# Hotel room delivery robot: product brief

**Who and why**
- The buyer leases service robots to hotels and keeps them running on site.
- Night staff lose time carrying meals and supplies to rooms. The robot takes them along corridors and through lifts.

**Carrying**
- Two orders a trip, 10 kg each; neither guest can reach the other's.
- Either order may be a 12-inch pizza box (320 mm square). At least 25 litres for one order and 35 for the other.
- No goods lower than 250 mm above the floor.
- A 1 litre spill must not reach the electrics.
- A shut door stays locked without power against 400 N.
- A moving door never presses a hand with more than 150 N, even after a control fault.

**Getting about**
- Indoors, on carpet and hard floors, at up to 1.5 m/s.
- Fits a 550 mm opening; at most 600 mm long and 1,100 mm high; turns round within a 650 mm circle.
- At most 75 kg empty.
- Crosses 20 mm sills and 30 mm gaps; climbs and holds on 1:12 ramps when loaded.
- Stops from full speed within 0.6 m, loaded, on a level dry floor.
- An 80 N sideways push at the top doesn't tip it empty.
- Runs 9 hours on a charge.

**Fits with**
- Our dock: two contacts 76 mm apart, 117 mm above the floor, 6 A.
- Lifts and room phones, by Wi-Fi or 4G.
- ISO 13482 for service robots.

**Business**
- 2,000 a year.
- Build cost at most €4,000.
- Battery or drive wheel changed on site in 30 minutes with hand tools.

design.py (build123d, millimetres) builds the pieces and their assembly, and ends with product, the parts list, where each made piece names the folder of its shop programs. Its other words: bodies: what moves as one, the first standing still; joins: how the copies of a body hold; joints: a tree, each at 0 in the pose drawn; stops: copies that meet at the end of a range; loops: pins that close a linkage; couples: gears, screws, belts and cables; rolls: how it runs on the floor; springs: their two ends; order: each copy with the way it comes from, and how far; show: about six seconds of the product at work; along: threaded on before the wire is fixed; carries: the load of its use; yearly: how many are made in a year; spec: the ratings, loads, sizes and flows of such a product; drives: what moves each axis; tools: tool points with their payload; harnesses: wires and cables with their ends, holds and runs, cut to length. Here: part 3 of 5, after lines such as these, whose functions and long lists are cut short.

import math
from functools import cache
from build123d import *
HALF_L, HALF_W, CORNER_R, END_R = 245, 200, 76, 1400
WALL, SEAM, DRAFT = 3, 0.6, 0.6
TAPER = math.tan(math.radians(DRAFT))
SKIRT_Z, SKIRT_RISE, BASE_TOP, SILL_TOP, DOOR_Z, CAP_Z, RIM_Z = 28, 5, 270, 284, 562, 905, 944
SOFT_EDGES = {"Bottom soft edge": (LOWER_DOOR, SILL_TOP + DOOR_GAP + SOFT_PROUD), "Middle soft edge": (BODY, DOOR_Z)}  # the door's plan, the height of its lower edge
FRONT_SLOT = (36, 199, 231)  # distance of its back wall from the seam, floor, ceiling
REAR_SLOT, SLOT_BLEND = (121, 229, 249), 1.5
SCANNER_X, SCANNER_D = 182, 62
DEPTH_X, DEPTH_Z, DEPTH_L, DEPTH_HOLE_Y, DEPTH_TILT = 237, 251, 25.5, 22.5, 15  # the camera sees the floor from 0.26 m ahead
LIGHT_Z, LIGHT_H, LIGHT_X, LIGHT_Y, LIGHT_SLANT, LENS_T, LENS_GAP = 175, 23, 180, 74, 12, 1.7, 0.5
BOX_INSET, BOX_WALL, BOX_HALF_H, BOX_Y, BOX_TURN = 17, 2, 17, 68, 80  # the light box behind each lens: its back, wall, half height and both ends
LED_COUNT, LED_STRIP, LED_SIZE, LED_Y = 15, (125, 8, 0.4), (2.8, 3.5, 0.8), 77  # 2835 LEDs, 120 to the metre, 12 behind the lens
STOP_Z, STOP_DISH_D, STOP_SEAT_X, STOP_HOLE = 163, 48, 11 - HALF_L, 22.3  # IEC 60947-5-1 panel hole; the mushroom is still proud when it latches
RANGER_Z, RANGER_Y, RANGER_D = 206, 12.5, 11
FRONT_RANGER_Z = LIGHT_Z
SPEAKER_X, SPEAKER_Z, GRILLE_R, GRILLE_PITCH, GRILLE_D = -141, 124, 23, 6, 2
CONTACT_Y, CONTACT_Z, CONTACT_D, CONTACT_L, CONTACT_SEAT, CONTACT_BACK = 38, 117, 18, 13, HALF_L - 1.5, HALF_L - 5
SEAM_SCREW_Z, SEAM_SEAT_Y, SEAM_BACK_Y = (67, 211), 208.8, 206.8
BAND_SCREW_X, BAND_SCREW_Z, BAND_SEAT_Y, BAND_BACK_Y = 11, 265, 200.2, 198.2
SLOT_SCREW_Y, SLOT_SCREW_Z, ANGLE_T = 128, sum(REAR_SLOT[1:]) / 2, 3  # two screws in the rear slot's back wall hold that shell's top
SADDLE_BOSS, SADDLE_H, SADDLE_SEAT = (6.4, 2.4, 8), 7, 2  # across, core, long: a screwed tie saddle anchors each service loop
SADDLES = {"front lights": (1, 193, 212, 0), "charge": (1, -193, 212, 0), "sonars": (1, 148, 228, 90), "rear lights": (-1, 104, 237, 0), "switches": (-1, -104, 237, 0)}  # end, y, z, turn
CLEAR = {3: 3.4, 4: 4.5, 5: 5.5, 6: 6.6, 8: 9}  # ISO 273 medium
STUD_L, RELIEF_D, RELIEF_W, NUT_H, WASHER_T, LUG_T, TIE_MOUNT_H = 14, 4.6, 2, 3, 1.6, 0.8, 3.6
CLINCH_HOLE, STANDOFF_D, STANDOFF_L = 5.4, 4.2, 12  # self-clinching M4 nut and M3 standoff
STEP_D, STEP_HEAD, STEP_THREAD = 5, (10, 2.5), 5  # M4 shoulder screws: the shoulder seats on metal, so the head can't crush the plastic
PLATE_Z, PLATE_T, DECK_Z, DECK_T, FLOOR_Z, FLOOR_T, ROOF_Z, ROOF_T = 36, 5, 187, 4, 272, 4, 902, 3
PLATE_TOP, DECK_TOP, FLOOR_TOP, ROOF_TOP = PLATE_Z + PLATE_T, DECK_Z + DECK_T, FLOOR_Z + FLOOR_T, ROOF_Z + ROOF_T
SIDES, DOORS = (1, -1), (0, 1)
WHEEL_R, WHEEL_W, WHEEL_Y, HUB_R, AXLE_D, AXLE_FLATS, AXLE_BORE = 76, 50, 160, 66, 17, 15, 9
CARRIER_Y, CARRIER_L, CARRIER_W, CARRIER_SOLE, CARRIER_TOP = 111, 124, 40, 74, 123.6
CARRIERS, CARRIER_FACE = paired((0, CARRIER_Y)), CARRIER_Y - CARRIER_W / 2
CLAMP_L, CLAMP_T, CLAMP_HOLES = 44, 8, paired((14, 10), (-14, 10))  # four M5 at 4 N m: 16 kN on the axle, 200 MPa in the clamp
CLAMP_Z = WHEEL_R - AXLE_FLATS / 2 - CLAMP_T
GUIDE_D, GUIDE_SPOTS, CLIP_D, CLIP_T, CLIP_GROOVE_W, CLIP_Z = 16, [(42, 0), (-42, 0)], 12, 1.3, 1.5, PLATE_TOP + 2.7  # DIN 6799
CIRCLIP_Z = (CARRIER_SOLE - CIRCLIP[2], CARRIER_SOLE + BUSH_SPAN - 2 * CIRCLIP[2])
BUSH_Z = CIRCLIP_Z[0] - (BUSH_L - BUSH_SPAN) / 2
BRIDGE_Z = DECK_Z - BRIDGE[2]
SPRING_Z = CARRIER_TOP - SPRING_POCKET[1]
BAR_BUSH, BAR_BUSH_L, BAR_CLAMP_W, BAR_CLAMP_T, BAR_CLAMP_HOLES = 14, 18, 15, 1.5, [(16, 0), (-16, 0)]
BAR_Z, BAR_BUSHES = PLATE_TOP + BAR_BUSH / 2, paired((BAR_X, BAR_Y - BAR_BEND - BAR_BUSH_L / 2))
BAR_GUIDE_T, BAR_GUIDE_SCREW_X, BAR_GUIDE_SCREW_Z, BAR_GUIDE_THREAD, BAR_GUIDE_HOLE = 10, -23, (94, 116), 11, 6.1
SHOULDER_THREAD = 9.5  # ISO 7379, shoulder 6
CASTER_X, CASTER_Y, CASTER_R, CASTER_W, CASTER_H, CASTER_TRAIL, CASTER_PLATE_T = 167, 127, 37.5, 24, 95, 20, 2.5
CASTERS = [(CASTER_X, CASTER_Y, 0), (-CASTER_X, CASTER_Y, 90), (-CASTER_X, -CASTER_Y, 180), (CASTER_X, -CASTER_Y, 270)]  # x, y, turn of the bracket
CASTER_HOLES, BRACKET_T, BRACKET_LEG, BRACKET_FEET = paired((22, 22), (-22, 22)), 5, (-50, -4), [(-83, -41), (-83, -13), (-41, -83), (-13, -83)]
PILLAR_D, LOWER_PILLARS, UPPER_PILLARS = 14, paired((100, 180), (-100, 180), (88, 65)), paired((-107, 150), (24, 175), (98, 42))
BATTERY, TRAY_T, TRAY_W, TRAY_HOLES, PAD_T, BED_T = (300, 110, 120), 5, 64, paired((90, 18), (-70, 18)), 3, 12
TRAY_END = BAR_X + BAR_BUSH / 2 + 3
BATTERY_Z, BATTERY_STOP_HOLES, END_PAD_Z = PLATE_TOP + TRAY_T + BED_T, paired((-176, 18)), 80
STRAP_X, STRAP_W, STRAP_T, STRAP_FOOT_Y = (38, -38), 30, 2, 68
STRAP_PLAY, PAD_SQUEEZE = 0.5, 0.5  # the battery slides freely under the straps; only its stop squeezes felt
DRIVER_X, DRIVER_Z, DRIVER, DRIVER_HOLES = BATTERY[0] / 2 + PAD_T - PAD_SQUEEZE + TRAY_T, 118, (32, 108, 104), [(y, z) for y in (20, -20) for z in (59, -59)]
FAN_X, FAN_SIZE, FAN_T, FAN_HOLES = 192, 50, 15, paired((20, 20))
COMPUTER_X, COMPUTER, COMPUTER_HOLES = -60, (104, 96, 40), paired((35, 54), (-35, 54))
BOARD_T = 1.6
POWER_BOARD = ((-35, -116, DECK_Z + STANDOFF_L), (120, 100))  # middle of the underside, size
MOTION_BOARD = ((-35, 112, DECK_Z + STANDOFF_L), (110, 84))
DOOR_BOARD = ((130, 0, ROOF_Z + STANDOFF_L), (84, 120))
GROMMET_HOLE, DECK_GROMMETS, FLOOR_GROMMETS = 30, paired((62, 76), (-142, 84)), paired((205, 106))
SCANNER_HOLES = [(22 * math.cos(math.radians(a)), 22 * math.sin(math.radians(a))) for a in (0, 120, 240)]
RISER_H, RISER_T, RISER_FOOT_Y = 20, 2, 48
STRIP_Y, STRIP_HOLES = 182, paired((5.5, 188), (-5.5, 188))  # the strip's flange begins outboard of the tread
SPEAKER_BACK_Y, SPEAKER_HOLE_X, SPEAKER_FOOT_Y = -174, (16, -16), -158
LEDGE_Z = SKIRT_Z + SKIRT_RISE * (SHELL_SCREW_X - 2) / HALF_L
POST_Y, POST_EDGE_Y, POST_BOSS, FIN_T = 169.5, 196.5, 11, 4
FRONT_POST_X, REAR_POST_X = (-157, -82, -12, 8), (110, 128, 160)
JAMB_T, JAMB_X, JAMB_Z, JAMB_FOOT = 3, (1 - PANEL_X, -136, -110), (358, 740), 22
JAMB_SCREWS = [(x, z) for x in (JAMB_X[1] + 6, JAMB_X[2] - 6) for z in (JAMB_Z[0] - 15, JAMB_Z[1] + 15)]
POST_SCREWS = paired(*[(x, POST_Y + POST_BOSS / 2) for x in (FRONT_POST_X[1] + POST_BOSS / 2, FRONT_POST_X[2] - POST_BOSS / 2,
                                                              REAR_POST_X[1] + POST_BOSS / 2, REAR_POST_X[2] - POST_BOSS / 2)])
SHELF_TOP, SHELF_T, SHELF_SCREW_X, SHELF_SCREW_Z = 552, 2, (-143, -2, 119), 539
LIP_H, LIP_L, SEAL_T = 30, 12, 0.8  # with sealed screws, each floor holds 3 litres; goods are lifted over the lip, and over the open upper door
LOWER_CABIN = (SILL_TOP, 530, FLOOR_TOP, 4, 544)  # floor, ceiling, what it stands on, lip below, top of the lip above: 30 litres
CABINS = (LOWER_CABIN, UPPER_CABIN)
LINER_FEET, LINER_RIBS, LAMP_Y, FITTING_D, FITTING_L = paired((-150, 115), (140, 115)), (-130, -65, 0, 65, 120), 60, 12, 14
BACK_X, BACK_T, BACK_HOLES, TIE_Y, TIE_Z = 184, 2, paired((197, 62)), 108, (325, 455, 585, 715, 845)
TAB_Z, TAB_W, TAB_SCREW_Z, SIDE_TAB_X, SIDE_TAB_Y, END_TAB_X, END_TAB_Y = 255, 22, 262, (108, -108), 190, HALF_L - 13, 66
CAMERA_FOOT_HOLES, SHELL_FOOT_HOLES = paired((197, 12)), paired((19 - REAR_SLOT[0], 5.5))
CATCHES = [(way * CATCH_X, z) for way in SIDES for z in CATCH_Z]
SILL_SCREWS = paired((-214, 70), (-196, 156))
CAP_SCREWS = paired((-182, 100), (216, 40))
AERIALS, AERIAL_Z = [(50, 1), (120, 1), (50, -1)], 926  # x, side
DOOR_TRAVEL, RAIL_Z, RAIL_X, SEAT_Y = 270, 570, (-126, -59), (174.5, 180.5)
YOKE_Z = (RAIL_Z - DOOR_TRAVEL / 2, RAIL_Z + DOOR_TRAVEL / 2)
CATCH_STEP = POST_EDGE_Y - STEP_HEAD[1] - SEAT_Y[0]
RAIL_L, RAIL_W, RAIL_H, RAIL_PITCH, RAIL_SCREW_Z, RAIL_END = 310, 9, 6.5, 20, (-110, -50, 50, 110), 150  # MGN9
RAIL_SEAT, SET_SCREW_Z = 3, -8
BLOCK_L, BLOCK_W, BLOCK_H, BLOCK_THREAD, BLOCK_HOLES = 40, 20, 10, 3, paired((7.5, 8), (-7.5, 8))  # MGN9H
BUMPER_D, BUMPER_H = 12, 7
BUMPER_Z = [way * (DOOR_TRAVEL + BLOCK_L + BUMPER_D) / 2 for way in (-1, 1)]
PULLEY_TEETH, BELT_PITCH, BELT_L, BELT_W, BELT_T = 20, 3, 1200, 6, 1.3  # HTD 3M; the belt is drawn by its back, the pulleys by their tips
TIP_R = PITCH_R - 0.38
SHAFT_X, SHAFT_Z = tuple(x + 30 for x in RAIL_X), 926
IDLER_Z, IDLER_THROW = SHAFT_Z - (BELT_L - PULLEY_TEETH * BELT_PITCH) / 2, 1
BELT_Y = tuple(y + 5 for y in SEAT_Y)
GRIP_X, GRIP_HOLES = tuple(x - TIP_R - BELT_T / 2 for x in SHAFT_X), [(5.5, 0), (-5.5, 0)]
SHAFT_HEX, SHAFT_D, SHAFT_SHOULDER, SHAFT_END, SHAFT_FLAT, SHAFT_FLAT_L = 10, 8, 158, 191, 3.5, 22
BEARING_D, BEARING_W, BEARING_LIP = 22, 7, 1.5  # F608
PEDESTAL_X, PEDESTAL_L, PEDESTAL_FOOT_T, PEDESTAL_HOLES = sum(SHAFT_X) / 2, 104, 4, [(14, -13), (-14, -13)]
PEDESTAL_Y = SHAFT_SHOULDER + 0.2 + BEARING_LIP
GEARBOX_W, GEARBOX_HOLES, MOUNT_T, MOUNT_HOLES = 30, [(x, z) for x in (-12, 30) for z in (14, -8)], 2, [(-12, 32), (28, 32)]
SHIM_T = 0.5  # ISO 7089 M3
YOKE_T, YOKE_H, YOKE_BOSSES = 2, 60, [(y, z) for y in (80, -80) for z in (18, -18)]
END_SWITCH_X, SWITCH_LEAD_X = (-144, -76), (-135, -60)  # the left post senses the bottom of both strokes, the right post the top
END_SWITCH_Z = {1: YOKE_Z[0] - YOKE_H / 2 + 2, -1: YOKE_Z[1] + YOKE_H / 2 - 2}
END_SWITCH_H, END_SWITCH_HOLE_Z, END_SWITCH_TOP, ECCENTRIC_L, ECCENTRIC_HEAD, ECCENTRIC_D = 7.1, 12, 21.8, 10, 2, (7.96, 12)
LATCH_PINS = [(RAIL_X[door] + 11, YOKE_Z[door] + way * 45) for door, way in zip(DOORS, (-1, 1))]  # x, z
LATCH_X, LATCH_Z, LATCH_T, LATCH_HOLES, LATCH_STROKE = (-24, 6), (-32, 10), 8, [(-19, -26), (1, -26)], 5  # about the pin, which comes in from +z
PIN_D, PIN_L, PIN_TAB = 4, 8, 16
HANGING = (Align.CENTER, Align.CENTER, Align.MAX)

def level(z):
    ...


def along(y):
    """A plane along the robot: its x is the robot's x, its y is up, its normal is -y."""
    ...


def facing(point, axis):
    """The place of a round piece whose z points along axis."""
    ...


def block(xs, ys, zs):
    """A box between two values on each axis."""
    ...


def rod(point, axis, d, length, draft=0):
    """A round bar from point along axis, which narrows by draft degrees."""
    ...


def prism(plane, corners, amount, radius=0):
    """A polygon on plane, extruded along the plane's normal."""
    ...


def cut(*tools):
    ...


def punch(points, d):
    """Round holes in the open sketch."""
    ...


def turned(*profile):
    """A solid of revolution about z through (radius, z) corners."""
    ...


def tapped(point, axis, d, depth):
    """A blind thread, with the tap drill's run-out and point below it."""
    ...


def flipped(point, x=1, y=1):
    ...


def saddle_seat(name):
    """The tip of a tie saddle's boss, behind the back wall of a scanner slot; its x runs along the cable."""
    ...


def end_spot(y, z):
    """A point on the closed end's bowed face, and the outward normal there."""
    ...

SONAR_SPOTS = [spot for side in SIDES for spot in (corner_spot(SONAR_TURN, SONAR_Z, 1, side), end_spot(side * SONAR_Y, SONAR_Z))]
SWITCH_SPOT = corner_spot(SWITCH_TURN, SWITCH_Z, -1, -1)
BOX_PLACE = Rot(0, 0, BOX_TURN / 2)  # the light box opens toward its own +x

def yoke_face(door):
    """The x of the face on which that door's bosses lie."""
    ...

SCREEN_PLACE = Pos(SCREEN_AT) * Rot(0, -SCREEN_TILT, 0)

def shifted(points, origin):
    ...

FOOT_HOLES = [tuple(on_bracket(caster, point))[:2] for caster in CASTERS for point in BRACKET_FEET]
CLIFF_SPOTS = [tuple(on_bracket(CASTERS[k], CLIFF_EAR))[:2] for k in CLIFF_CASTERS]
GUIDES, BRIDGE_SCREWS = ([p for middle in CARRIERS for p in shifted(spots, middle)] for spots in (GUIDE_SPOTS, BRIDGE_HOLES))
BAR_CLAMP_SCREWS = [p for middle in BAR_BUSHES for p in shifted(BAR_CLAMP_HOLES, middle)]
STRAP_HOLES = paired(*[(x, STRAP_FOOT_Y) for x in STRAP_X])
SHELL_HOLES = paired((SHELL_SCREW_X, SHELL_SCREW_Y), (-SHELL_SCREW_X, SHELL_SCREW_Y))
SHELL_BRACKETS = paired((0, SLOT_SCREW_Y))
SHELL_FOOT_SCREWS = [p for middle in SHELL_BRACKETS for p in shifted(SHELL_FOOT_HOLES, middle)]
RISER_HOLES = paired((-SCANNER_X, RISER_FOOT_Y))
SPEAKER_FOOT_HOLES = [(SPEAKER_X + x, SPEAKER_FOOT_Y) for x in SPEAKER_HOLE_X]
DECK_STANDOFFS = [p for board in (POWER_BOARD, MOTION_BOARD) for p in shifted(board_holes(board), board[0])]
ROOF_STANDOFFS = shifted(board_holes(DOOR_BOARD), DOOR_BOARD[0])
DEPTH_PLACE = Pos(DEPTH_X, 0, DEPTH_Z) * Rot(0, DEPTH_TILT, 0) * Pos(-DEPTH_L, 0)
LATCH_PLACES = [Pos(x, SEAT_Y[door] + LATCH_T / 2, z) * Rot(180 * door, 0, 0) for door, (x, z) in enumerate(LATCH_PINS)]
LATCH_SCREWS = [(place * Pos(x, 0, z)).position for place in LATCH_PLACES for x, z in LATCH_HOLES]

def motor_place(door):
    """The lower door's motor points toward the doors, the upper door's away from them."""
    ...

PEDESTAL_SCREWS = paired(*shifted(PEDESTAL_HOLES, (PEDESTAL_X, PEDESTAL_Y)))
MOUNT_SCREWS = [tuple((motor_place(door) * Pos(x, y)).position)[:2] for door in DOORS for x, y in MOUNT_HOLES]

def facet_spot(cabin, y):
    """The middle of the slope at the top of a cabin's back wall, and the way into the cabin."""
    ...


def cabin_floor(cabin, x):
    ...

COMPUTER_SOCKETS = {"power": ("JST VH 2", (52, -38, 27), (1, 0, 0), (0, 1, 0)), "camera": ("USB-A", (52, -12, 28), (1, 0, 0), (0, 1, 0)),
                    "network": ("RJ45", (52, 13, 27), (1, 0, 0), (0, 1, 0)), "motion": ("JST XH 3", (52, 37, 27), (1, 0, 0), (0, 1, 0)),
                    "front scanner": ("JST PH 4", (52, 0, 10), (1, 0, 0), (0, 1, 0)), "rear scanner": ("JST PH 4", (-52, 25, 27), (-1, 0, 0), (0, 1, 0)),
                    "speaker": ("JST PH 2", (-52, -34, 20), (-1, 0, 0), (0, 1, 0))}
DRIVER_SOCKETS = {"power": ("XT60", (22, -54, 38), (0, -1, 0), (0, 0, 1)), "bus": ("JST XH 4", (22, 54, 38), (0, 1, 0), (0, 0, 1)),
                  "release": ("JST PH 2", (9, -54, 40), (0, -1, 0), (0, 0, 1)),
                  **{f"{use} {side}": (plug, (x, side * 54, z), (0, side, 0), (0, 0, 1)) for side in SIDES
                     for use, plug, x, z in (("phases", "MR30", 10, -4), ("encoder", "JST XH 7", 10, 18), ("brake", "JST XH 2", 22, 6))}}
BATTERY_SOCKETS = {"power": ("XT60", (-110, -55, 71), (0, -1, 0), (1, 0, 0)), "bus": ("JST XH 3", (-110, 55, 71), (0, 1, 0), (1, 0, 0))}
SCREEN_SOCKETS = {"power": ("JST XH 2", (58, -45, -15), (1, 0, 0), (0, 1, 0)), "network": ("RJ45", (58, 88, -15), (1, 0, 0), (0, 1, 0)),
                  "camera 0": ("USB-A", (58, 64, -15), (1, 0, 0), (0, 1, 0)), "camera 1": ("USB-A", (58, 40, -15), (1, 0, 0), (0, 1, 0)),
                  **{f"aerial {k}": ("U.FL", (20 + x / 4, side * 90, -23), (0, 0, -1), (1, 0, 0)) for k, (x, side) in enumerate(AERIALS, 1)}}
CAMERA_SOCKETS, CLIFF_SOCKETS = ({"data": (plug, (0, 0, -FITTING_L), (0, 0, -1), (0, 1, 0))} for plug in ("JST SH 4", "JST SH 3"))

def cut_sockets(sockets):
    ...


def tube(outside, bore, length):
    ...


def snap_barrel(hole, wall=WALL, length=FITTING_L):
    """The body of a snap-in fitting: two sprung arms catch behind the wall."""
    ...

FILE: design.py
def make_fitting(rim, sockets, wall=WALL):
    """A camera, lamp or cliff sensor that snaps into its hole from the side that it looks at."""
    with BuildPart() as fitting:
        add([snap_barrel(FITTING_D, wall), turned((0, 0), (rim / 2, 0), (rim / 2, 2), (rim / 2 - 3, 4), (0, 4))])
        cut_sockets(sockets)
    return fitting.part


def latch_bolt(play=0, stroke=0):
    """The bolt, whose ramp the closing pin pushes aside, and the lug that ends its stroke; or the room that they run in."""
    nose, under = PIN_D / 2 + 0.4, PIN_D / 2 + 1
    tail, top = -13 - stroke, under + 4 + play
    return prism(along(2 + play), [(tail, -1 - play), (-10, -1 - play), (-10, under - play), (nose, under - play), (nose, top if play else under + 0.5), (nose - 3.5, top), (tail, top)], 4 + 2 * play)


def make_latch():
    mouth = PIN_D / 2 + 0.6
    half = [(mouth, -mouth - 1), (mouth, LATCH_Z[1] - 2.5), (mouth + 1.2, LATCH_Z[1])]
    with BuildPart() as case:
        add(block(LATCH_X, (-LATCH_T / 2, LATCH_T / 2), LATCH_Z))
        cut(prism(along(LATCH_T / 2), half + [(-x, z) for x, z in half[::-1]], LATCH_T), latch_bolt(0.04, LATCH_STROKE))
        cut(*[rod((x, -LATCH_T / 2, z), (0, 1, 0), CLEAR[4], LATCH_T) for x, z in LATCH_HOLES])
    return case.part


def make_latch_pin():
    """Tightened to 3 N m; 500 N on the pin pull with 0.7 kN on a thread that holds 7."""
    with BuildPart() as pin:
        add([make_screw(5, YOKE_T + 1), rod((0, 0, -YOKE_T), (0, 0, -1), PIN_D, PIN_L)])
    return pin.part


def rail_section(play):
    with BuildSketch() as section:
        with Locations((0, RAIL_H / 2)):
            Rectangle(RAIL_W + 2 * play, RAIL_H + 2 * play)
        punch([(side * RAIL_W / 2, RAIL_H - 2) for side in SIDES], 2 - 2 * play)
    return section.sketch


def make_rail():
    with BuildPart() as rail:
        extrude(rail_section(0), RAIL_L / 2, both=True)
        for z in range(-RAIL_END, RAIL_END + 1, RAIL_PITCH):
            cut(rod((0, 0, z), (0, 1, 0), 3.5, RAIL_H), rod((0, RAIL_SEAT, z), (0, 1, 0), 6, RAIL_H))
    return rail.part


def make_carriage():
    with BuildPart() as carriage:
        add(block((-BLOCK_W / 2, BLOCK_W / 2), (2, BLOCK_H), (-BLOCK_L / 2, BLOCK_L / 2)))
        extrude(rail_section(0.03), BLOCK_L, both=True, mode=Mode.SUBTRACT)
        cut(*[tapped((x, BLOCK_H, z), (0, -1, 0), 3, BLOCK_THREAD) for x, z in BLOCK_HOLES])
    return carriage.part


def make_rail_stop():
    return turned((1.6, 0), (BUMPER_D / 2, 0), (BUMPER_D / 2, BUMPER_H), (3, BUMPER_H), (3, RAIL_SEAT), (1.6, RAIL_SEAT))


def make_end_switch():
    with BuildPart() as switch:
        add(block((-6, 6), (0, END_SWITCH_H), (-6, END_SWITCH_TOP)))
        cut(rod((0, 0, END_SWITCH_HOLE_Z), (0, 1, 0), 3.2, END_SWITCH_H))
    return switch.part


def flanged_wheel(bore):
    return turned((bore / 2, -4.3), (11.5, -4.3), (11.5, -3.5), (TIP_R, -3.5), (TIP_R, 3.5), (11.5, 3.5), (11.5, 4.3), (bore / 2, 4.3))


def make_pulley():
    with BuildPart() as pulley:
        add([flanged_wheel(SHAFT_D), Pos(0, 0, -11.5) * tube(16, SHAFT_D, 8)])
        cut(rod((0, 0, SET_SCREW_Z), (0, -1, 0), 3, 9))
    return pulley.part


def make_idler():
    with BuildPart() as idler:
        add([flanged_wheel(8), Pos(0, 0, -4.9) * tube(10.6, 8, 9.8)])
    return idler.part


def make_belt():
    with BuildPart() as belt:
        with BuildSketch(along(BELT_W / 2)):
            SlotCenterToCenter(SHAFT_Z - IDLER_Z, 2 * (TIP_R + BELT_T), rotation=90)
            SlotCenterToCenter(SHAFT_Z - IDLER_Z, 2 * TIP_R, rotation=90, mode=Mode.SUBTRACT)
        extrude(amount=BELT_W)
    return belt.part


def worm_wheel(play):
    r, half = 8 + play, GEARBOX_W / 2 + 1
    return Rot(-90, 0, 0) * turned((0, -half), (r, -half), (r, -5 - play), (r + 7, -5 - play), (r + 7, 5 + play), (r, 5 + play), (r, half), (0, half))


def make_door_motor():
    with BuildPart() as motor:
        add(prism(along(GEARBOX_W / 2), [(-20, -20), (38, -20), (38, 20), (-20, 20)], GEARBOX_W, 5))
        add([rod((38, 0, 0), (1, 0, 0), 31, 57), rod((95, 0, 0), (1, 0, 0), 28, 10)])
        cut(worm_wheel(0.03), *[rod((x, GEARBOX_W / 2, z), (0, -1, 0), 4, 8) for x, z in GEARBOX_HOLES])
    return motor.part


def make_door_motor_hub():
    with BuildPart() as hub:
        add(worm_wheel(0))
        with BuildSketch(along(GEARBOX_W)):
            RegularPolygon(SHAFT_HEX / 2 + 0.07, 6, major_radius=False)
        extrude(amount=2 * GEARBOX_W, mode=Mode.SUBTRACT)
    return hub.part


def make_bearing_outer():
    return turned((6.28, 0), (12.5, 0), (12.5, BEARING_LIP), (BEARING_D / 2, BEARING_LIP), (BEARING_D / 2, BEARING_W), (6.28, BEARING_W))


BUTTON_HEADS = {3: (5.7, 1.65, 2), 4: (7.6, 2.2, 2.5), 5: (9.5, 2.75, 3), 6: (10.5, 3.3, 4), 8: (14, 4.4, 5)}  # ISO 7380: across, high, key


@cache
def make_screw(d, length):
    across_head, high, key = BUTTON_HEADS[d]
    with BuildPart() as screw:
        with BuildSketch(Plane.XZ):
            with BuildLine():
                Polyline((0.65 * key, high), (0, high), (0, -length), (0.39 * d, -length), (d / 2, 0.11 * d - length), (d / 2, 0), (across_head / 2, 0), (across_head / 2, 0.15 * high))
                RadiusArc((0.65 * key, high), (across_head / 2, 0.15 * high), 0.6 * across_head)
            make_face()
        revolve(axis=Axis.Z)
        with BuildSketch(level(high)):
            RegularPolygon(key / 2, 6, major_radius=False)
        extrude(amount=-0.6 * high, mode=Mode.SUBTRACT)
    return screw.part


def make_shoulder_screw(shoulder):
    (head, high), tip = STEP_HEAD, -shoulder - STEP_THREAD
    with BuildPart() as screw:
        add(turned((0, tip), (1.6, tip), (2, tip + 0.4), (2, -shoulder), (STEP_D / 2, -shoulder), (STEP_D / 2, 0), (head / 2, 0), (head / 2, high), (0, high)))
        fillet(screw.edges().sort_by(Axis.Z)[-1], 1.5)
        with BuildSketch(level(high)):
            RegularPolygon(1.5, 6, major_radius=False)
        extrude(amount=-2, mode=Mode.SUBTRACT)
    return screw.part

def make_guide_screw():
    """ISO 7379, shoulder 6."""
    tip = -BAR_GUIDE_T - SHOULDER_THREAD
    with BuildPart() as screw:
        add(turned((0, tip), (2, tip), (2.5, tip + 0.5), (2.5, -BAR_GUIDE_T), (3, -BAR_GUIDE_T), (3, 0), (5, 0), (5, 4.5), (0, 4.5)))
        with BuildSketch(level(4.5)):
            RegularPolygon(1.5, 6, major_radius=False)
        extrude(amount=-2.5, mode=Mode.SUBTRACT)
    return screw.part


def make_tapping_screw(d, length):
    with BuildPart() as screw:
        add(turned((0, -length), (0.1 * d, -length), (d / 2, 0.8 * d - length), (d / 2, 0), (0.95 * d, 0), (0.95 * d, 0.48 * d), (0.62 * d, 0.83 * d), (0, 0.83 * d)))
        with Locations((0, 0, 0.83 * d)), PolarLocations(0, 2, angular_range=180):
            Box(d, 0.22 * d, 0.9 * d, mode=Mode.SUBTRACT)
    return screw.part


def make_set_screw():
    with BuildPart() as screw:
        Cylinder(1.5, 4, align=HANGING)
        with BuildSketch():
            RegularPolygon(0.75, 6, major_radius=False)
        extrude(amount=-1.5, mode=Mode.SUBTRACT)
    return screw.part


def make_thin_nut():
    with BuildPart() as nut:
        with BuildSketch():
            RegularPolygon(5, 6, major_radius=False)
            punch([(0, 0)], 6)
        extrude(amount=NUT_H)
    return nut.part


def make_clinch_nut(d, hole, outside):
    return turned((d / 2, -0.9), (hole / 2, -0.9), (hole / 2, 0), (outside / 2, 0), (outside / 2, 2), (d / 2, 2))


def make_insert(d, length):
    return turned((d / 2, -length), (d / 2 + 0.5, -length), (d / 2 + 0.5, 0), (d / 2, 0))


# ---- Where every copy stands

UP, DOWN, AHEAD, BACK = (0, 0, 1), (0, 0, -1), (1, 0, 0), (-1, 0, 0)
HERE, HALF_TURN, OUTBOARD = Location(), Rot(0, 0, 180), Rot(-90, 0, 0)
DOOR_SIDES = [(door, side) for door in DOORS for side in SIDES]


def from_above(points, z):
    return [Pos(x, y, z) for x, y in points]


def from_below(points, z):
    return [Pos(x, y, z) * Rot(180, 0, 0) for x, y in points]


def on_side(side, x, y, z):
    """A place on the left, or the same place turned round on the right; its y points outboard."""
    return Pos(x, side * y, z) * (HERE if side > 0 else HALF_TURN)


def from_side(side, x, y, z):
    return on_side(side, x, y, z) * OUTBOARD


def on_end_wall(end, y, z, upright=False):
    """A seat inside the bowed end of the front (end 1) or rear (end -1) shell; its x runs along the cable."""
    point, normal = (flipped(v, end) for v in end_spot(y, z))
    return Plane(point - normal * WALL, x_dir=UP if upright else normal.rotate(Axis.Z, 90), z_dir=-normal)


def under_slot(end, x, y):
    """A seat under the floor of that shell's scanner slot."""
    back, floor, _ = FRONT_SLOT if end > 0 else REAR_SLOT
    return Plane((end * x, y, floor - WALL - (x - back + WALL) * TAPER), x_dir=(end, 0, -TAPER), z_dir=(-end * TAPER, 0, -1))


BATTERY_PLACE, DRIVER_PLACE, COMPUTER_PLACE = Pos(0, 0, BATTERY_Z), Pos(DRIVER_X, 0, DRIVER_Z), Pos(COMPUTER_X, 0, DECK_TOP)
STOP_PLACE = facing((STOP_SEAT_X, 0, STOP_Z), BACK)
WHEEL_PLACES = [from_side(side, 0, WHEEL_Y, WHEEL_R) for side in SIDES]
SCANNER_PLACES = [Pos(SCANNER_X, 0, DECK_TOP), Pos(-SCANNER_X, 0, DECK_TOP + RISER_H) * HALF_TURN]
BEARING_PLACES = [from_side(side, SHAFT_X[door], PEDESTAL_Y - BEARING_LIP, SHAFT_Z) for door, side in DOOR_SIDES]
DOOR_SEATS = [(yoke_face(door), y, YOKE_Z[door] + z) for door in DOORS for y, z in YOKE_BOSSES]
MOUNT_FACES = [  # the piece that tie mounts stick to, the way its face looks, and the mounts by name
    *[(f"Caster bracket-{k}", UP, {f"motor {side}": (130, side * 84, CASTER_H + BRACKET_T)}) for k, side in zip((1, 4), SIDES)],
    *[(f"Caster bracket-{k}", UP, {f"caster {k}": (x, y, CASTER_H + BRACKET_T)}) for k, (x, y, _) in enumerate(CASTERS, 1)],
    ("Sensor deck-1", UP, {"scanner": (70, 0, DECK_TOP), "battery bus": (-102, 68, DECK_TOP)}),
    ("Sensor deck-1", DOWN, {"fan": (122, -48, DECK_Z), "cliff": (122, 48, DECK_Z), **{f"driver {side}": (102, side * 80, DECK_Z) for side in SIDES}}),
    ("Body deck-1", DOWN, {"depth": (130, -22, FLOOR_Z), **{f"trunk {side}": (126, side * 95, FLOOR_Z) for side in SIDES}}),
    ("Top frame-1", UP, {"screen": (135, 100, ROOF_TOP), **{f"door {k}": (x, 55, ROOF_TOP) for k, x in enumerate((-150, -62, 30))},
                         **{f"switches {side} {k}": (x, side * 118, ROOF_TOP) for side in SIDES for k, x in enumerate((-114, -52, 50))}}),
]
SHELL_MOUNTS = {
    1: {"front wall 0": on_end_wall(1, -5, 146), "front wall 1": on_end_wall(1, 122, 146), "charge wall": on_end_wall(1, -122, 144),
        **{f"front slot {side} {k}": under_slot(1, x, side * y) for side in SIDES for k, (x, y) in enumerate(((126, 193), (56, 197)))}},
    -1: {"rear wall 0": on_end_wall(-1, -30, 124), "rear wall 1": on_end_wall(-1, 66, 134), "switch wall": on_end_wall(-1, -122, 112, True),
         **{f"rear slot {side}": under_slot(-1, 160, side * 110) for side in SIDES}}}
TIE_MOUNTS = {**{name: Plane(at, x_dir=AHEAD, z_dir=normal) for _, normal, mounts in MOUNT_FACES for name, at in mounts.items()}, **SHELL_MOUNTS[1], **SHELL_MOUNTS[-1]}
PLACES = {
    **{name: [HERE] for name in ("Bottom plate", "Battery tray", "Battery stop", "Sensor deck", "Body deck", "Left door post", "Right door post", "Shelf", "Top frame", "Back plate",
                                 "Camera bracket", "Lower liner", "Upper liner", "Sill", "End panel", "Top cap", "Front shell", "Rear shell", "Lower door", "Upper door", *SOFT_EDGES,
                                 "Top soft edge", "Anti-roll bar")},
    **{name: [HERE, HALF_TURN] for name in ("Seam strip", "Side panel", "Light lens A", "Light lens B", "LED strip A", "LED strip B")},
    "Caster bracket": [Pos(x, y) * Rot(0, 0, turn) for x, y, turn in CASTERS],
    "Caster plate": [Pos(x, y) for x, y, _ in CASTERS],
    "Caster fork": [Pos(x, y) for x, y, _ in CASTERS],
    "Caster wheel": [Pos(x - CASTER_TRAIL, y, CASTER_R) * OUTBOARD for x, y, _ in CASTERS],
    "Hub motor stator": WHEEL_PLACES, "Hub motor rotor": WHEEL_PLACES, "Tyre": WHEEL_PLACES,
    "Wheel carrier": [on_side(side, 0, CARRIER_Y, 0) for side in SIDES],
    "Axle clamp": from_above(CARRIERS, CLAMP_Z),
    "Linear bush": from_above(GUIDES, BUSH_Z),
    "Bush circlip": [Pos(x, y, z) for x, y in GUIDES for z in CIRCLIP_Z],
    "Guide post": from_above(GUIDES, PLATE_TOP),
    "Post clip": [Pos(x, y, CLIP_Z) * Rot(0, 0, -90) for x, y in GUIDES],
    "Spring bridge": from_above(CARRIERS, BRIDGE_Z),
    "Suspension spring": from_above(CARRIERS, SPRING_Z),
    "Spring spigot": from_below(CARRIERS, BRIDGE_Z),
    "Droop buffer": from_above(GUIDES, CLIP_Z + CLIP_T),
    "Bump buffer": from_below(GUIDES, BRIDGE_Z),
    "Bar guide": [Pos(0, side * (CARRIER_FACE - BAR_GUIDE_T / 2)) for side in SIDES],
    "Bar guide screw": [facing((BAR_GUIDE_SCREW_X, side * (CARRIER_FACE - BAR_GUIDE_T), z), (0, -side, 0)) for side in SIDES for z in BAR_GUIDE_SCREW_Z],
    "Bar bush": from_above(BAR_BUSHES, PLATE_TOP), "Bar clamp": from_above(BAR_BUSHES, PLATE_TOP),
    "Lower pillar": from_above(LOWER_PILLARS, PLATE_TOP),
    "Upper pillar": from_above(UPPER_PILLARS, DECK_TOP),
    "Battery pad": [Pos((BATTERY[0] / 2 - 5 + TRAY_END) / 2, 0, BATTERY_Z - BED_T)],
    "Battery": [BATTERY_PLACE], "Wheel driver": [DRIVER_PLACE], "Navigation computer": [COMPUTER_PLACE], "Depth camera": [DEPTH_PLACE], "Touchscreen": [SCREEN_PLACE],
    "Screen tape": [SCREEN_PLACE],
    "Felt pad": [Pos(x, 0, BATTERY_Z + BATTERY[2] + STRAP_PLAY) for x in STRAP_X] + [Pos(end * (DRIVER_X - TRAY_T), 0, END_PAD_Z) * Rot(0, -90 * end, 0) for end in SIDES],
    "Seam screw": [from_side(side, 0, SEAM_SEAT_Y, z) for side in SIDES for z in SEAM_SCREW_Z],
    "Panel stud": [from_side(side, x, SEAT_Y[0] + CATCH_STEP, z) for side in SIDES for x, z in CATCHES],
    "Cliff sensor": from_below(CLIFF_SPOTS, CASTER_H),
    "Shell bracket": from_above(SHELL_BRACKETS, 0),
    "Cabin lip": [Pos(0, 0, cabin[0] - LOWER_CABIN[0]) for cabin in CABINS],
    "Liner washer": [Pos(x, y, cabin_floor(cabin, x + 2)) for cabin in CABINS for x, y in LINER_FEET],
    "Battery strap": [Pos(x, 0) for x in STRAP_X],
    "Fan": [Pos(FAN_X, 0, PLATE_TOP)],
    "Lidar scanner": SCANNER_PLACES,
    "Scanner riser": [Pos(-SCANNER_X, 0, DECK_TOP) * HALF_TURN],
    "Speaker bracket": [Pos(SPEAKER_X, 0)],
    "Speaker": [from_side(-1, SPEAKER_X, -SPEAKER_BACK_Y, SPEAKER_Z)],
    "Grommet": from_above(DECK_GROMMETS, DECK_Z) + from_above(FLOOR_GROMMETS, FLOOR_Z),
    "Top grommet": from_above(FLOOR_GROMMETS, ROOF_Z),
    "Tie mount": [plane.location for plane in TIE_MOUNTS.values()],
    "Standoff": from_above(DECK_STANDOFFS, DECK_Z) + from_above(ROOF_STANDOFFS, ROOF_Z),
    "Power board": [Pos(POWER_BOARD[0])], "Motion board": [Pos(MOTION_BOARD[0])], "Door board": [Pos(DOOR_BOARD[0])],
    "End post": [HERE, Pos(0, 0, FLOOR_TOP + ROOF_Z) * Rot(180, 0, 0)],
    "Clinch nut": [facing((x, side * (POST_Y - SHELF_T), SHELF_SCREW_Z), (0, -side, 0)) for side in SIDES for x in SHELF_SCREW_X] + from_below(LINER_FEET, SHELF_TOP - SHELF_T)
    + from_below(PEDESTAL_SCREWS + MOUNT_SCREWS, ROOF_Z) + from_below(BACK_HOLES, ROOF_Z - BACK_T),
    "Cabin camera": [facing(*facet_spot(cabin, 0)) for cabin in CABINS],
    "Cabin lamp": [facing(*facet_spot(cabin, -LAMP_Y)) for cabin in CABINS],
    "Door rail": [on_side(side, RAIL_X[door], SEAT_Y[door], RAIL_Z) for door, side in DOOR_SIDES],
    "Door carriage": [on_side(side, RAIL_X[door], SEAT_Y[door], YOKE_Z[door]) for door, side in DOOR_SIDES],
    "Rail stop": [from_side(side, RAIL_X[door], SEAT_Y[door], RAIL_Z + z) for door, side in DOOR_SIDES for z in BUMPER_Z],
    "End switch": [on_side(side, END_SWITCH_X[door], SEAT_Y[door], END_SWITCH_Z[side]) for door, side in DOOR_SIDES],
    "Lower yoke": [Pos(0, 0, YOKE_Z[0])], "Upper yoke": [Pos(0, 0, YOKE_Z[1])],
    "Door insert": [facing(seat, AHEAD) for seat in DOOR_SEATS],
    "Belt grip": [Plane((GRIP_X[door], side * (SEAT_Y[door] + BLOCK_H), YOKE_Z[door]), x_dir=AHEAD, z_dir=(0, -side, 0)).location for door, side in DOOR_SIDES],
    "Door belt": [Pos(SHAFT_X[door], side * BELT_Y[door], (SHAFT_Z + IDLER_Z) / 2) for door, side in DOOR_SIDES],
    "Drive pulley": [from_side(side, SHAFT_X[door], BELT_Y[door], SHAFT_Z) for door, side in DOOR_SIDES],
    "Idler pulley": [from_side(side, SHAFT_X[door], BELT_Y[door], IDLER_Z) for door, side in DOOR_SIDES],
    "Idler eccentric": [Plane((SHAFT_X[door], side * SEAT_Y[door], IDLER_Z), x_dir=AHEAD, z_dir=(0, side, 0)).location for door, side in DOOR_SIDES],
    "Cross shaft": [from_side(1, x, 0, SHAFT_Z) for x in SHAFT_X],
    "Bearing pedestal": [on_side(side, PEDESTAL_X, PEDESTAL_Y, ROOF_TOP) for side in SIDES],
    "Bearing outer ring": BEARING_PLACES, "Bearing inner ring": BEARING_PLACES,
    **{name: [motor_place(door) for door in DOORS] for name in ("Door motor", "Door motor hub", "Motor mount")},
    "Aerial": [on_side(side, x, HALF_W - WALL - (AERIAL_Z - CAP_Z + WALL) * TAPER, AERIAL_Z) * Rot(90 + DRAFT, 0, 0) for x, side in AERIALS],
    "Door jamb": [HERE, Pos(0, 0, sum(JAMB_Z)) * Rot(180, 0, 0)],
    "Door latch": LATCH_PLACES, "Latch bolt": LATCH_PLACES,
    "Latch pin": [from_side(1, x, SEAT_Y[door] + BLOCK_H + YOKE_T, z) for door, (x, z) in enumerate(LATCH_PINS)],
    "Light box": [turn * hand * BOX_PLACE for turn in (HERE, HALF_TURN) for hand in (HERE, Pos(0, 0, 2 * LIGHT_Z) * Rot(180, 0, 0))],
    "Tie saddle": [saddle_seat(name).location for name in SADDLES],
    "Saddle screw": [saddle_seat(name).offset(SADDLE_SEAT).location for name in SADDLES],
    "Sonar": [Plane(point, x_dir=UP, z_dir=normal).location for point, normal in SONAR_SPOTS],
    "Charging contact": [facing((CONTACT_SEAT, side * CONTACT_Y, CONTACT_Z), AHEAD) for side in SIDES],
    "Contact washer": [facing((CONTACT_BACK, side * CONTACT_Y, CONTACT_Z), BACK) for side in SIDES],
    "Contact nut": [facing((CONTACT_BACK - WASHER_T - k * (NUT_H + LUG_T), side * CONTACT_Y, CONTACT_Z), BACK) for k in (0, 1) for side in SIDES],
    "Range sensor": [Pos(-HALF_L, 0, RANGER_Z), Pos(HALF_L, 0, FRONT_RANGER_Z) * HALF_TURN],
    "Stop switch": [STOP_PLACE], "Stop button": [STOP_PLACE], "Stop switch nut": [facing((STOP_SEAT_X + WALL, 0, STOP_Z), AHEAD)],
    "Power switch": [Plane(SWITCH_SPOT[0], x_dir=Vector(UP).cross(SWITCH_SPOT[1]), z_dir=SWITCH_SPOT[1]).location],
    "Grip screw": [from_side(side, GRIP_X[door] + x, SEAT_Y[door] + BLOCK_H + YOKE_T, YOKE_Z[door] + z) for door, side in DOOR_SIDES for x, z in GRIP_HOLES],
    "Cap insert": from_below(CAP_SCREWS, ROOF_TOP),
    "Set screw": [Pos(SHAFT_X[door], side * (BELT_Y[door] + SET_SCREW_Z), SHAFT_Z + SHAFT_FLAT + 4) for door, side in DOOR_SIDES],
}
PLACES["Carriage washer"] = [place * from_side(1, x, BLOCK_H + YOKE_T, z) for place in PLACES["Door carriage"] for x, z in BLOCK_HOLES]
SCREWS = {  # ISO 7380 button heads: thread, length, places
    "Bracket screw": (5, 10, from_below(FOOT_HOLES, PLATE_Z)),
    "Caster screw": (5, 8, from_below([p for caster in CASTERS for p in shifted(CASTER_HOLES, caster)], CASTER_H - CASTER_PLATE_T)),
    "Tray screw": (5, 10, from_below(TRAY_HOLES, PLATE_Z)),
    "Battery screw": (5, 10, from_above(BATTERY_STOP_HOLES, PLATE_TOP + TRAY_T)),
    "Strap screw": (5, 8, from_above(STRAP_HOLES, PLATE_TOP + STRAP_T)),
    "Driver screw": (4, 8, [facing((DRIVER_X + 3, y, DRIVER_Z + z), AHEAD) for y, z in DRIVER_HOLES]),
    "Fan screw": (4, 20, from_above(shifted(FAN_HOLES, (FAN_X, 0)), PLATE_TOP + FAN_T)),
    "Clamp screw": (5, 25, from_below([p for middle in CARRIERS for p in shifted(CLAMP_HOLES, middle)], CLAMP_Z)),
    "Guide screw": (6, 16, from_below(GUIDES, PLATE_Z) + from_above(GUIDES, DECK_Z)),
    "Bar clamp screw": (4, 6, from_above(BAR_CLAMP_SCREWS, PLATE_TOP + BAR_CLAMP_T)),
    "Plate screw": (6, 16, from_below(LOWER_PILLARS, PLATE_Z)),
    "Bridge screw": (5, 10, from_above(BRIDGE_SCREWS, DECK_TOP)),
    "Spigot screw": (6, 12, from_above(CARRIERS, DECK_Z)),
    "Deck screw": (6, 16, from_above(LOWER_PILLARS, DECK_TOP)),
    "Pillar screw": (6, 16, from_below(UPPER_PILLARS, DECK_Z)),
    "Body screw": (6, 16, from_above(UPPER_PILLARS, FLOOR_TOP)),
    "Strip screw": (4, 8, from_above(STRIP_HOLES, DECK_TOP)),
    "Scanner screw": (3, 8, [place * p for place, t in zip(SCANNER_PLACES, (DECK_T, RISER_T)) for p in from_below(SCANNER_HOLES, -t)]),
    "Riser screw": (4, 6, from_above(RISER_HOLES, DECK_TOP + RISER_T)),
    "Speaker screw": (3, 8, [facing((SPEAKER_X + x, SPEAKER_BACK_Y + RISER_T, SPEAKER_Z), (0, 1, 0)) for x in SPEAKER_HOLE_X]),
    "Hanger screw": (4, 6, from_below(SPEAKER_FOOT_HOLES, DECK_Z - RISER_T)),
    "Computer screw": (4, 6, from_above(shifted(COMPUTER_HOLES, (COMPUTER_X, 0)), DECK_TOP + 2)),
    "Board screw": (3, 6, [place * Pos(0, 0, STANDOFF_L + BOARD_T) for place in PLACES["Standoff"]]),
    "Camera screw": (3, 8, [DEPTH_PLACE * facing((-ANGLE_T, side * DEPTH_HOLE_Y, 0), BACK) for side in SIDES]),
    "Camera bracket screw": (4, 6, from_below(CAMERA_FOOT_HOLES, FLOOR_Z - ANGLE_T)),
    "Shell bracket screw": (4, 8, from_below(SHELL_FOOT_SCREWS, FLOOR_Z - ANGLE_T)),
    "Post screw": (5, 16, from_below(POST_SCREWS, FLOOR_Z) + from_above(POST_SCREWS, ROOF_TOP)),
    "Shelf screw": (4, 10, [from_side(side, x, SEAT_Y[0] if x < FRONT_POST_X[1] else POST_Y + FIN_T, SHELF_SCREW_Z) for side in SIDES for x in SHELF_SCREW_X]),
    "Liner screw": (4, 16, [place * Pos(0, 0, SEAL_T) for place in PLACES["Liner washer"]]),
    "Back screw": (4, 8, from_above(BACK_HOLES, FLOOR_TOP + BACK_T) + from_above(BACK_HOLES, ROOF_TOP)),
    "Sill screw": (4, 12, from_above(SILL_SCREWS, SILL_TOP)),
    "Rail screw": (3, 8, [from_side(side, RAIL_X[door], SEAT_Y[door] + RAIL_SEAT, RAIL_Z + z) for door, side in DOOR_SIDES for z in RAIL_SCREW_Z]),
    "Bumper screw": (3, 8, [place * Pos(0, 0, RAIL_SEAT) for place in PLACES["Rail stop"]]),
    "Switch screw": (3, 12, [place * Pos(0, END_SWITCH_H, END_SWITCH_HOLE_Z) * OUTBOARD for place in PLACES["End switch"]]),
    "Latch screw": (4, 12, [from_side(1, x, y + LATCH_T / 2, z) for x, y, z in LATCH_SCREWS]),
    "Jamb screw": (4, 8, [from_side(side, x, SEAT_Y[0] + JAMB_T, z) for side in SIDES for x, z in JAMB_SCREWS]),
    "Idler screw": (4, 16, [place * Pos(-IDLER_THROW, 0, ECCENTRIC_L + ECCENTRIC_HEAD) for place in PLACES["Idler eccentric"]]),
    "Motor screw": (4, 8, [motor_place(door) * from_side(1, x, GEARBOX_W / 2 + MOUNT_T, z) for door in DOORS for x, z in GEARBOX_HOLES]),
    "Mount screw": (4, 8, from_above(MOUNT_SCREWS, ROOF_TOP + MOUNT_T)),
    "Pedestal screw": (4, 10, from_above(PEDESTAL_SCREWS, ROOF_TOP + PEDESTAL_FOOT_T)),
    "Door screw": (3, 6, [place * Pos(0, 0, YOKE_T) for place in PLACES["Door insert"]]),
    "Carriage screw": (3, 5, [place * Pos(0, 0, SHIM_T) for place in PLACES["Carriage washer"]]),
    "Cap screw": (5, 10, from_below(CAP_SCREWS, ROOF_Z)),
    "Shell screw": (4, 8, from_below(SHELL_HOLES, LEDGE_Z)),
    "Slot screw": (4, 8, [facing((-REAR_SLOT[0], side * SLOT_SCREW_Y, SLOT_SCREW_Z), BACK) for side in SIDES]),
    "Panel screw": (4, 8, [from_side(side, x, SIDE_TAB_Y + WALL, TAB_SCREW_Z) for side in SIDES for x in SIDE_TAB_X]),
    "End panel screw": (4, 8, [facing((END_TAB_X + WALL, side * END_TAB_Y, TAB_SCREW_Z), AHEAD) for side in SIDES]),
    "Band screw": (3, 6, [from_side(side, BAND_SCREW_X, BAND_SEAT_Y, BAND_SCREW_Z) for side in SIDES]),
}
PLACES.update({name: places for name, (_, _, places) in SCREWS.items()})


def placed(name, shape=None):
    """The copies of a piece; a screw's shape comes from its size."""
    shape = make_screw(*SCREWS[name][:2]) if shape is None else shape
    return [place * shape for place in PLACES[name]]


def every(*names):
    return [f"{name}-{k + 1}" for name in names for k in range(len(PLACES[name]))]


def some(name, first, last):
    return every(name)[first - 1:last]


def share(k, parts, *names):
    """The k-th of so many equal shares of each piece's copies."""
    return [copy for name in names for n in [len(PLACES[name]) // parts] for copy in every(name)[k * n:(k + 1) * n]]


def tie_mounts(*names):
    return [f"Tie mount-{list(TIE_MOUNTS).index(name) + 1}" for name in names]


def at_side(side, name):
    return [copy for copy, place in zip(every(name), PLACES[name]) if place.position.Y * side > 0]


# ---- Wiring
# Rails
#   VBAT   25.6 V  battery, 20 A fuse; charged by DOCK, 6 A, through an 8 A fuse and a diode
#   VMOT   25.6 V  VBAT behind the stop relay, precharged and read back, 14 A drawn: wheel driver
#   VFREE  25.6 V  VBAT ahead of the relay, behind a 1 A fuse, 0.6 A drawn while the push key is in: the wheel brakes
#   VDOOR  25.6 V  VMOT behind a 5 A fuse: the door board's bridges
#   +12VT  3 A     converter on the power board, 2 A drawn: the trunk, and behind 2 A (+12VS) the screen and its cameras
#   +12V           +12VT behind 1.5 A in the base (fan, lights, relay coil, +5V) and 1 A on the door board (its controller, lamps, end switches, one latch at a time)
#   +12VC  3 A     converter on the power board, 2 A drawn: computer, and through it lidars, depth camera and speaker
#   +5V    1 A     converter on the power board, 0.35 A drawn: motion board, and behind 0.5 A (+5VS) sonars, range and cliff sensors
# Loads                    driver or input                          harness
#   hub motors, encoders   wheel driver, 30 A peak a channel        Left and Right motor, Drive supply, Driver bus
#   wheel brakes           wheel driver; they close without power   Left and Right motor
#   push key               lifts both brakes, holds the relay open  Switches, Drive supply
#   door motors, encoders  door board, limit set for each way       Lower and Upper door motor (the worms are the brakes)
#   end switches, latches  door board                               Left and Right end switches
#   stop button            relay coil; motion board and torque-off  Switches, Board link, Driver bus
#   power switch           both converters' ON/OFF pins             Switches
#   lidars, depth camera   computer                                 Front and Rear scanner, Depth camera
#   speaker                computer                                 Speaker
#   sonars, range sensors  motion board                             Sonars, Front and Rear lights
#   cliff sensors          motion board                             Front and Rear cliff sensors
#   corner lights          motion board                             Front and Rear lights
#   cabin lamps            door board                               Power trunk
#   cabin cameras          screen                                   Data trunk, Upper camera
#   fan                    power board                              Fan

COLOURS = {"GND": "black", "+12V": "yellow", "+12VC": "yellow", "+12VT": "yellow", "+12VS": "yellow", "+3V3": "orange", "CANH": "white", "CANL": "blue", "U": "yellow", "V": "green",
           "W": "blue", "LED_N": "grey", "LAMP_N": "grey", "STOP": "violet", **{net: "red" for net in ("VBAT", "VMOT", "VFREE", "VDOOR", "DOCK", "+5V", "+5VS")}}
SIGNAL_COLOURS = ("brown", "blue", "green", "white", "violet", "grey", "orange")
UP_THE_BACK = ["t0", 132, "t1", 132, "t2", 132, "t3", 132, "t4"]
BAY_WIRED, TOP_WIRED = "Computer screw-1", "Belt grip-2"


def on_unit(copy, by, at, out, row=AHEAD, **more):
    """A plug or lead on a bought unit, from the unit's own coordinates."""
    name, k = copy.rsplit("-", 1)
    plane = Plane(PLACES[name][int(k) - 1] * Plane(at, x_dir=row, z_dir=out).location)
    return {"on": copy, "by": by, "at": tuple(plane.origin), "out": tuple(plane.z_dir), "row": tuple(plane.x_dir), **more}


def on_board(board, ref, **more):
    return {"board": f"{board} board-1", "ref": ref, **more}


def on_computer(use, **more):
    return on_unit("Navigation computer-1", *COMPUTER_SOCKETS[use], **more)


def on_screen(use, **more):
    return on_unit("Touchscreen-1", *SCREEN_SOCKETS[use], **more)


def on_driver(use):
    return on_unit("Wheel driver-1", *DRIVER_SOCKETS[use])


def tied(mount, bundle):
    return {"tie": tie_mounts(mount)[0], "at": tuple(TIE_MOUNTS[mount].offset(TIE_MOUNT_H + bundle / 2).origin), "along": tuple(TIE_MOUNTS[mount].x_dir)}


def anchored(saddle, bundle):
    seat = saddle_seat(saddle)
    return {"tie": f"Tie saddle-{list(SADDLES).index(saddle) + 1}", "at": tuple(seat.offset(SADDLE_H + bundle / 2).origin), "along": tuple(seat.x_dir)}


def taped(copy, at, way):
    return {"by": "tape", "on": copy, "at": tuple(at), "along": tuple(way)}


def wires(a, b, size, amps, *nets, first=1):
    """One wire for each net, from pin 1 onward at a to pin first onward at b."""
    return [[net, f"{a}.{k + 1}", f"{b}.{k + first}", f"{size} {COLOURS.get(net, SIGNAL_COLOURS[k])}", amps] for k, net in enumerate(nets)]


def bus(a, b, *more):
    nets = ("CANH", "CANL", "GND", *more)
    return {"kind": f"{len(nets)}x0.14 screened CAN cable, twisted pair", "d": 3 + 0.4 * len(more), "from": a, "to": b,
            "cores": [[net, str(k), str(k), COLOURS[net], 0.05] for k, net in enumerate(nets, 1)]}


def harness(name, after, ends, runs, holds=None, **conductors):
    return {"name": name, "after": after, "ends": ends, "holds": holds or {}, "runs": runs, **conductors}


def covered(cover, *via):
    return {"via": list(via), "cover": cover}


def motor_harness(k, side):
    """The lead leaves the hollow axle, and has a free bow for the suspension's travel."""
    return harness(f"{('Left', 'Right')[k]} motor", "Clamp screw-8",
                   {"motor": on_unit(f"Hub motor stator-{k + 1}", "lead", (0, 0, CARRIER_Y - CARRIER_W / 2 - WHEEL_Y), DOWN), "phases": on_driver(f"phases {side}"),
                    "encoder": on_driver(f"encoder {side}"), "brake": on_driver(f"brake {side}")},
                   [covered("sleeve", "motor", 162, (25, side * 68, 84), (88, side * 81, 108), "tie"), ["tie", 58, (158, side * 82, 112), "phases"],
                    ["tie", 72, (159, side * 79, 128), "encoder"], ["tie", 76, (168, side * 84, 120), "brake"]], {"tie": tied(f"motor {side}", 8.4)},
                   wires=wires("phases", "motor", "AWG16 silicone", 8, "U", "V", "W")
                   + wires("encoder", "motor", "AWG26 silicone", 0.1, "+5V", "GND", "HALL_U", "HALL_V", "HALL_W", "ENC_A", "ENC_B", first=4)
                   + wires("brake", "motor", "AWG26 silicone", 0.3, "BRAKE_P", "BRAKE_N", first=11))

def trunk_ties(side, bundle):
    bridges = {f"t{k}": {"tie": "Back plate-1", "at": (BACK_X + BACK_T + bundle / 2, side * TIE_Y, z), "along": UP} for k, z in enumerate(TIE_Z)}
    return {"deck": tied(f"trunk {side}", bundle), **bridges}


def fitting_lead(copy):
    return on_unit(copy, "lead", (0, 0, -FITTING_L), DOWN)


def camera_plug(k):
    return on_unit(f"Cabin camera-{k}", *CAMERA_SOCKETS["data"])


def cliff_harness(k, holds, *runs):
    ends = {hand: on_unit(f"Cliff sensor-{2 * k + n}", *CLIFF_SOCKETS["data"]) for n, hand in enumerate(("left", "right"), 1)}
    return harness(f"{('Front', 'Rear')[k]} cliff sensors", BAY_WIRED, {**ends, "board": on_board("Motion", f"J{11 + k}", keyed="label")}, list(runs), holds,
                   wires=[wire for n, hand in enumerate(ends) for wire in wires(hand, "board", "AWG28", 0.02, "+5VS", "GND", f"CLIFF{2 * k + n + 1}", first=1 + 3 * n)])


def door_motor_harness(k, via, holds=None):
    return harness(f"{('Lower', 'Upper')[k]} door motor", TOP_WIRED, {"motor": on_unit(f"Door motor-{k + 1}", "lead", (100, -14, 0), (0, -1, 0)),
                                                                      "board": on_board("Door", f"J{3 + k}")},
                   [covered("sleeve", "motor", *via, "board")], holds,
                   wires=wires("motor", "board", "AWG24", 0.7, f"MA{k}", f"MB{k}", "+3V3", "GND", f"ENC_A{k}", f"ENC_B{k}"))


def end_switch_harness(k, side):
    """The leads are taped up the door post, under the yokes and beside the rails, and sleeved where they pass the top frame. On the left the latches' leads join them."""
    post, state = f"{('Left', 'Right')[k]} door post-1", ("LOW", "HIGH")[k]
    heights, bundle = [z for z in (470, 580, 690, 805) if z > END_SWITCH_Z[side] + 40], (3, 2.4)[k]
    ends = {f"switch{door}": on_unit(f"End switch-{2 * door + k + 1}", "lead", (0, 2.5, END_SWITCH_TOP), UP) for door in DOORS}
    ends["board"] = on_board("Door", f"J{5 + k}")
    holds = {f"m{n}": tied(f"switches {side} {n}", bundle + 1) for n in range(3)}
    holds["over"] = taped(f"Bearing pedestal-{k + 1}", (PEDESTAL_X, side * (PEDESTAL_Y + 3), SHAFT_Z + 17 + bundle / 2), (0, 1, 0))
    climbs = []
    for door, x in enumerate((END_SWITCH_X[0] - 6, END_SWITCH_X[1])):
        spots = [(x, z) for z in heights] + [(SWITCH_LEAD_X[door], ROOF_Z - 20)]
        holds.update({f"p{door}{n}": taped(post, (x, side * (SEAT_Y[door] + bundle / 2), z), UP) for n, (x, z) in enumerate(spots)})
        lengths = [math.ceil(math.dist(a, b) + 0.4) for a, b in zip([(END_SWITCH_X[door], END_SWITCH_Z[side] + END_SWITCH_TOP), *spots], spots)]
        climbs.append([f"switch{door}", *[word for n, length in enumerate(lengths) for word in (length, f"p{door}{n}")]])
    runs = [*climbs, covered("sleeve", climbs[0][-1], 105, (-135, side * 168, 914), (-134, side * 128, 911), "m0"), ["m0", 63, "m1"],
            covered("sleeve", climbs[1][-1], 80, (-61, side * 180, 936), "over"), ["over", 75, (-72, side * 130, 920), "m1"],
            ["m1", 103, "m2", 130, (115, side * 85, 925), (131, side * 60, 936), "board"]]
    leads = [wire for door in DOORS for wire in wires(f"switch{door}", "board", "AWG26", 0.02, "+12V", "GND", f"{state}{door}", first=1 + 3 * door)]
    if side > 0:
        ends |= {f"latch{door}": on_unit(f"Door latch-{door + 1}", "lead", (LATCH_X[0], 0, -18), BACK, UP) for door in DOORS} | {"latches": on_board("Door", "J9", keyed="red housing")}
        holds["guard"] = taped(post, (-152, SEAT_Y[0] + 1, 393), UP)
        runs += [["latch0", 30, "guard", 78, "p00"], ["latch1", 44, (-80, 183, 778), "p13"], ["m2", 145, (120, 95, 922), (146, 64, 934), "latches"]]
        leads += [wire for door in DOORS for wire in wires(f"latch{door}", "latches", "AWG26", 0.5, "+12V", f"LATCH{door}_N", first=1 + 2 * door)]
    return harness(f"{('Left', 'Right')[k]} end switches", TOP_WIRED, ends, runs, holds, wires=leads)


def aerial_harness(k, side, length):
    return harness(f"Aerial {k}", "Aerial-3", {"aerial": on_unit(f"Aerial-{k}", "lead", (0, 0, 0.6), UP), "radio": on_screen(f"aerial {k}", exit=(0, side, 0))},
                   [["aerial", length, "radio"]],
                   cables=[{"kind": "coax 1.13", "d": 1.13, "from": "aerial", "to": "radio"}])


def strip_lead(copy, side):
    """It leaves the strip's inner end through the light box's notch."""
    point, normal = end_spot(side * LED_Y, LIGHT_Z)
    return on_unit(copy, "lead", point - normal * (BOX_INSET - BOX_WALL - 1.2), normal.rotate(Axis.Z, -90 * side), UP)


def on_slot(x, y, bundle, way=AHEAD):
    """Cloth tape on top of the front slot's ceiling."""
    back, _, ceiling = FRONT_SLOT
    return taped("Front shell-1", (x, y, ceiling + WALL + (x - back + WALL) * TAPER + bundle / 2), way)


def beside_wheel(side, saddle, bundle):
    """The front shell's lower leads are tied taut under its slot's floor, outboard of the tyre, and are anchored above the deck."""
    return {"s0": tied(f"front slot {side} 0", bundle), "s1": tied(f"front slot {side} 1", bundle), "saddle": anchored(saddle, bundle + 1)}


def contact_ring(k, side):
    return {"on": f"Charging contact-{k}", "by": "ring M6", "at": (CONTACT_BACK - WASHER_T - NUT_H, side * CONTACT_Y, CONTACT_Z), "out": (0, -0.8, 0.6), "row": BACK}


def light_wires(k):
    """The two lights and the range sensor of one end."""
    return (wires("left", "lights", "AWG26", 0.13, "+12V", "LED_N") + wires("right", "lights", "AWG26", 0.13, "+12V", "LED_N", first=3)
            + wires("sensor", "range", "AWG26", 0.06, "+5VS", "GND", f"RANGE{k}"))


HARNESSES = [
    *[motor_harness(k, side) for k, side in enumerate(SIDES)],
    harness("Battery lead", BAY_WIRED, {"battery": on_unit("Battery-1", *BATTERY_SOCKETS["power"], after="Battery screw-1"), "board": on_board("Power", "J1")},
            [["battery", 182, (-122, -86, 145), (-136, -84, 188), (-122, -86, 212), (-99, -88, 245), "board"]],
            wires=wires("battery", "board", "AWG12 silicone", 20, "GND", "VBAT")),
    harness("Drive supply", BAY_WIRED, {"board": on_board("Power", "J2"), "driver": on_driver("power"), "key": on_board("Power", "J10"), "release": on_driver("release")},
            [["board", 150, (30, -84, 246), (50, -78, 220), (60, -76, 189), (80, -79, 177), "tie", 104, (168, -88, 158), "driver"],
             ["key", 140, (26, -112, 226), (54, -84, 202), (72, -84, 180), "tie", 90, (160, -76, 168), "release"]], {"tie": tied("driver -1", 9)},
            wires=wires("board", "driver", "AWG12 silicone", 17, "GND", "VMOT") + wires("key", "release", "AWG24", 0.6, "VFREE", "GND")),
    harness("Driver bus", BAY_WIRED, {"board": on_board("Motion", "J3", keyed="red housing"), "driver": on_driver("bus")},
            [["board", 153, (32, 82, 242), (52, 78, 215), (60, 76, 189), (80, 79, 179), "tie", 109, (162, 84, 158), "driver"]], {"tie": tied("driver 1", 3.4)},
            cables=[bus("board", "driver", "STOP")]),
    harness("Battery bus", BAY_WIRED, {"battery": on_unit("Battery-1", *BATTERY_SOCKETS["bus"], after="Battery screw-1"), "board": on_board("Motion", "J5")},
            [["battery", 140, (-126, 84, 142), (-142, 80, 186), (-124, 70, 199), "tie", 150, (-45, 64, 204), (-16, 80, 242), "board"]],
            {"tie": tied("battery bus", 3)}, cables=[bus("battery", "board")]),
    harness("Board link", BAY_WIRED, {"power": on_board("Power", "J9"), "motion": on_board("Motion", "J1")},
            [covered("sleeve", "power", 125, (-16, -80, 238), "tape", 100, (-35, 55, 238), "motion")],
            {"tape": taped("Navigation computer-1", (-26, 4, DECK_TOP + COMPUTER[2] + 2.6), (0, 1, 0))},
            wires=wires("power", "motion", "AWG24", 0.6, "VSENSE", "PRECHARGE", "+12V", "+5V", "GND", "ENABLE", "STOP")),
    harness("Computer supply", BAY_WIRED, {"board": on_board("Power", "J8"), "computer": on_computer("power")},
            [covered("twisted", "board", 150, (2, -135, 236), (1, -75, 236), (14, -50, 226), "computer")],
            wires=wires("board", "computer", "AWG20", 2, "+12VC", "GND")),
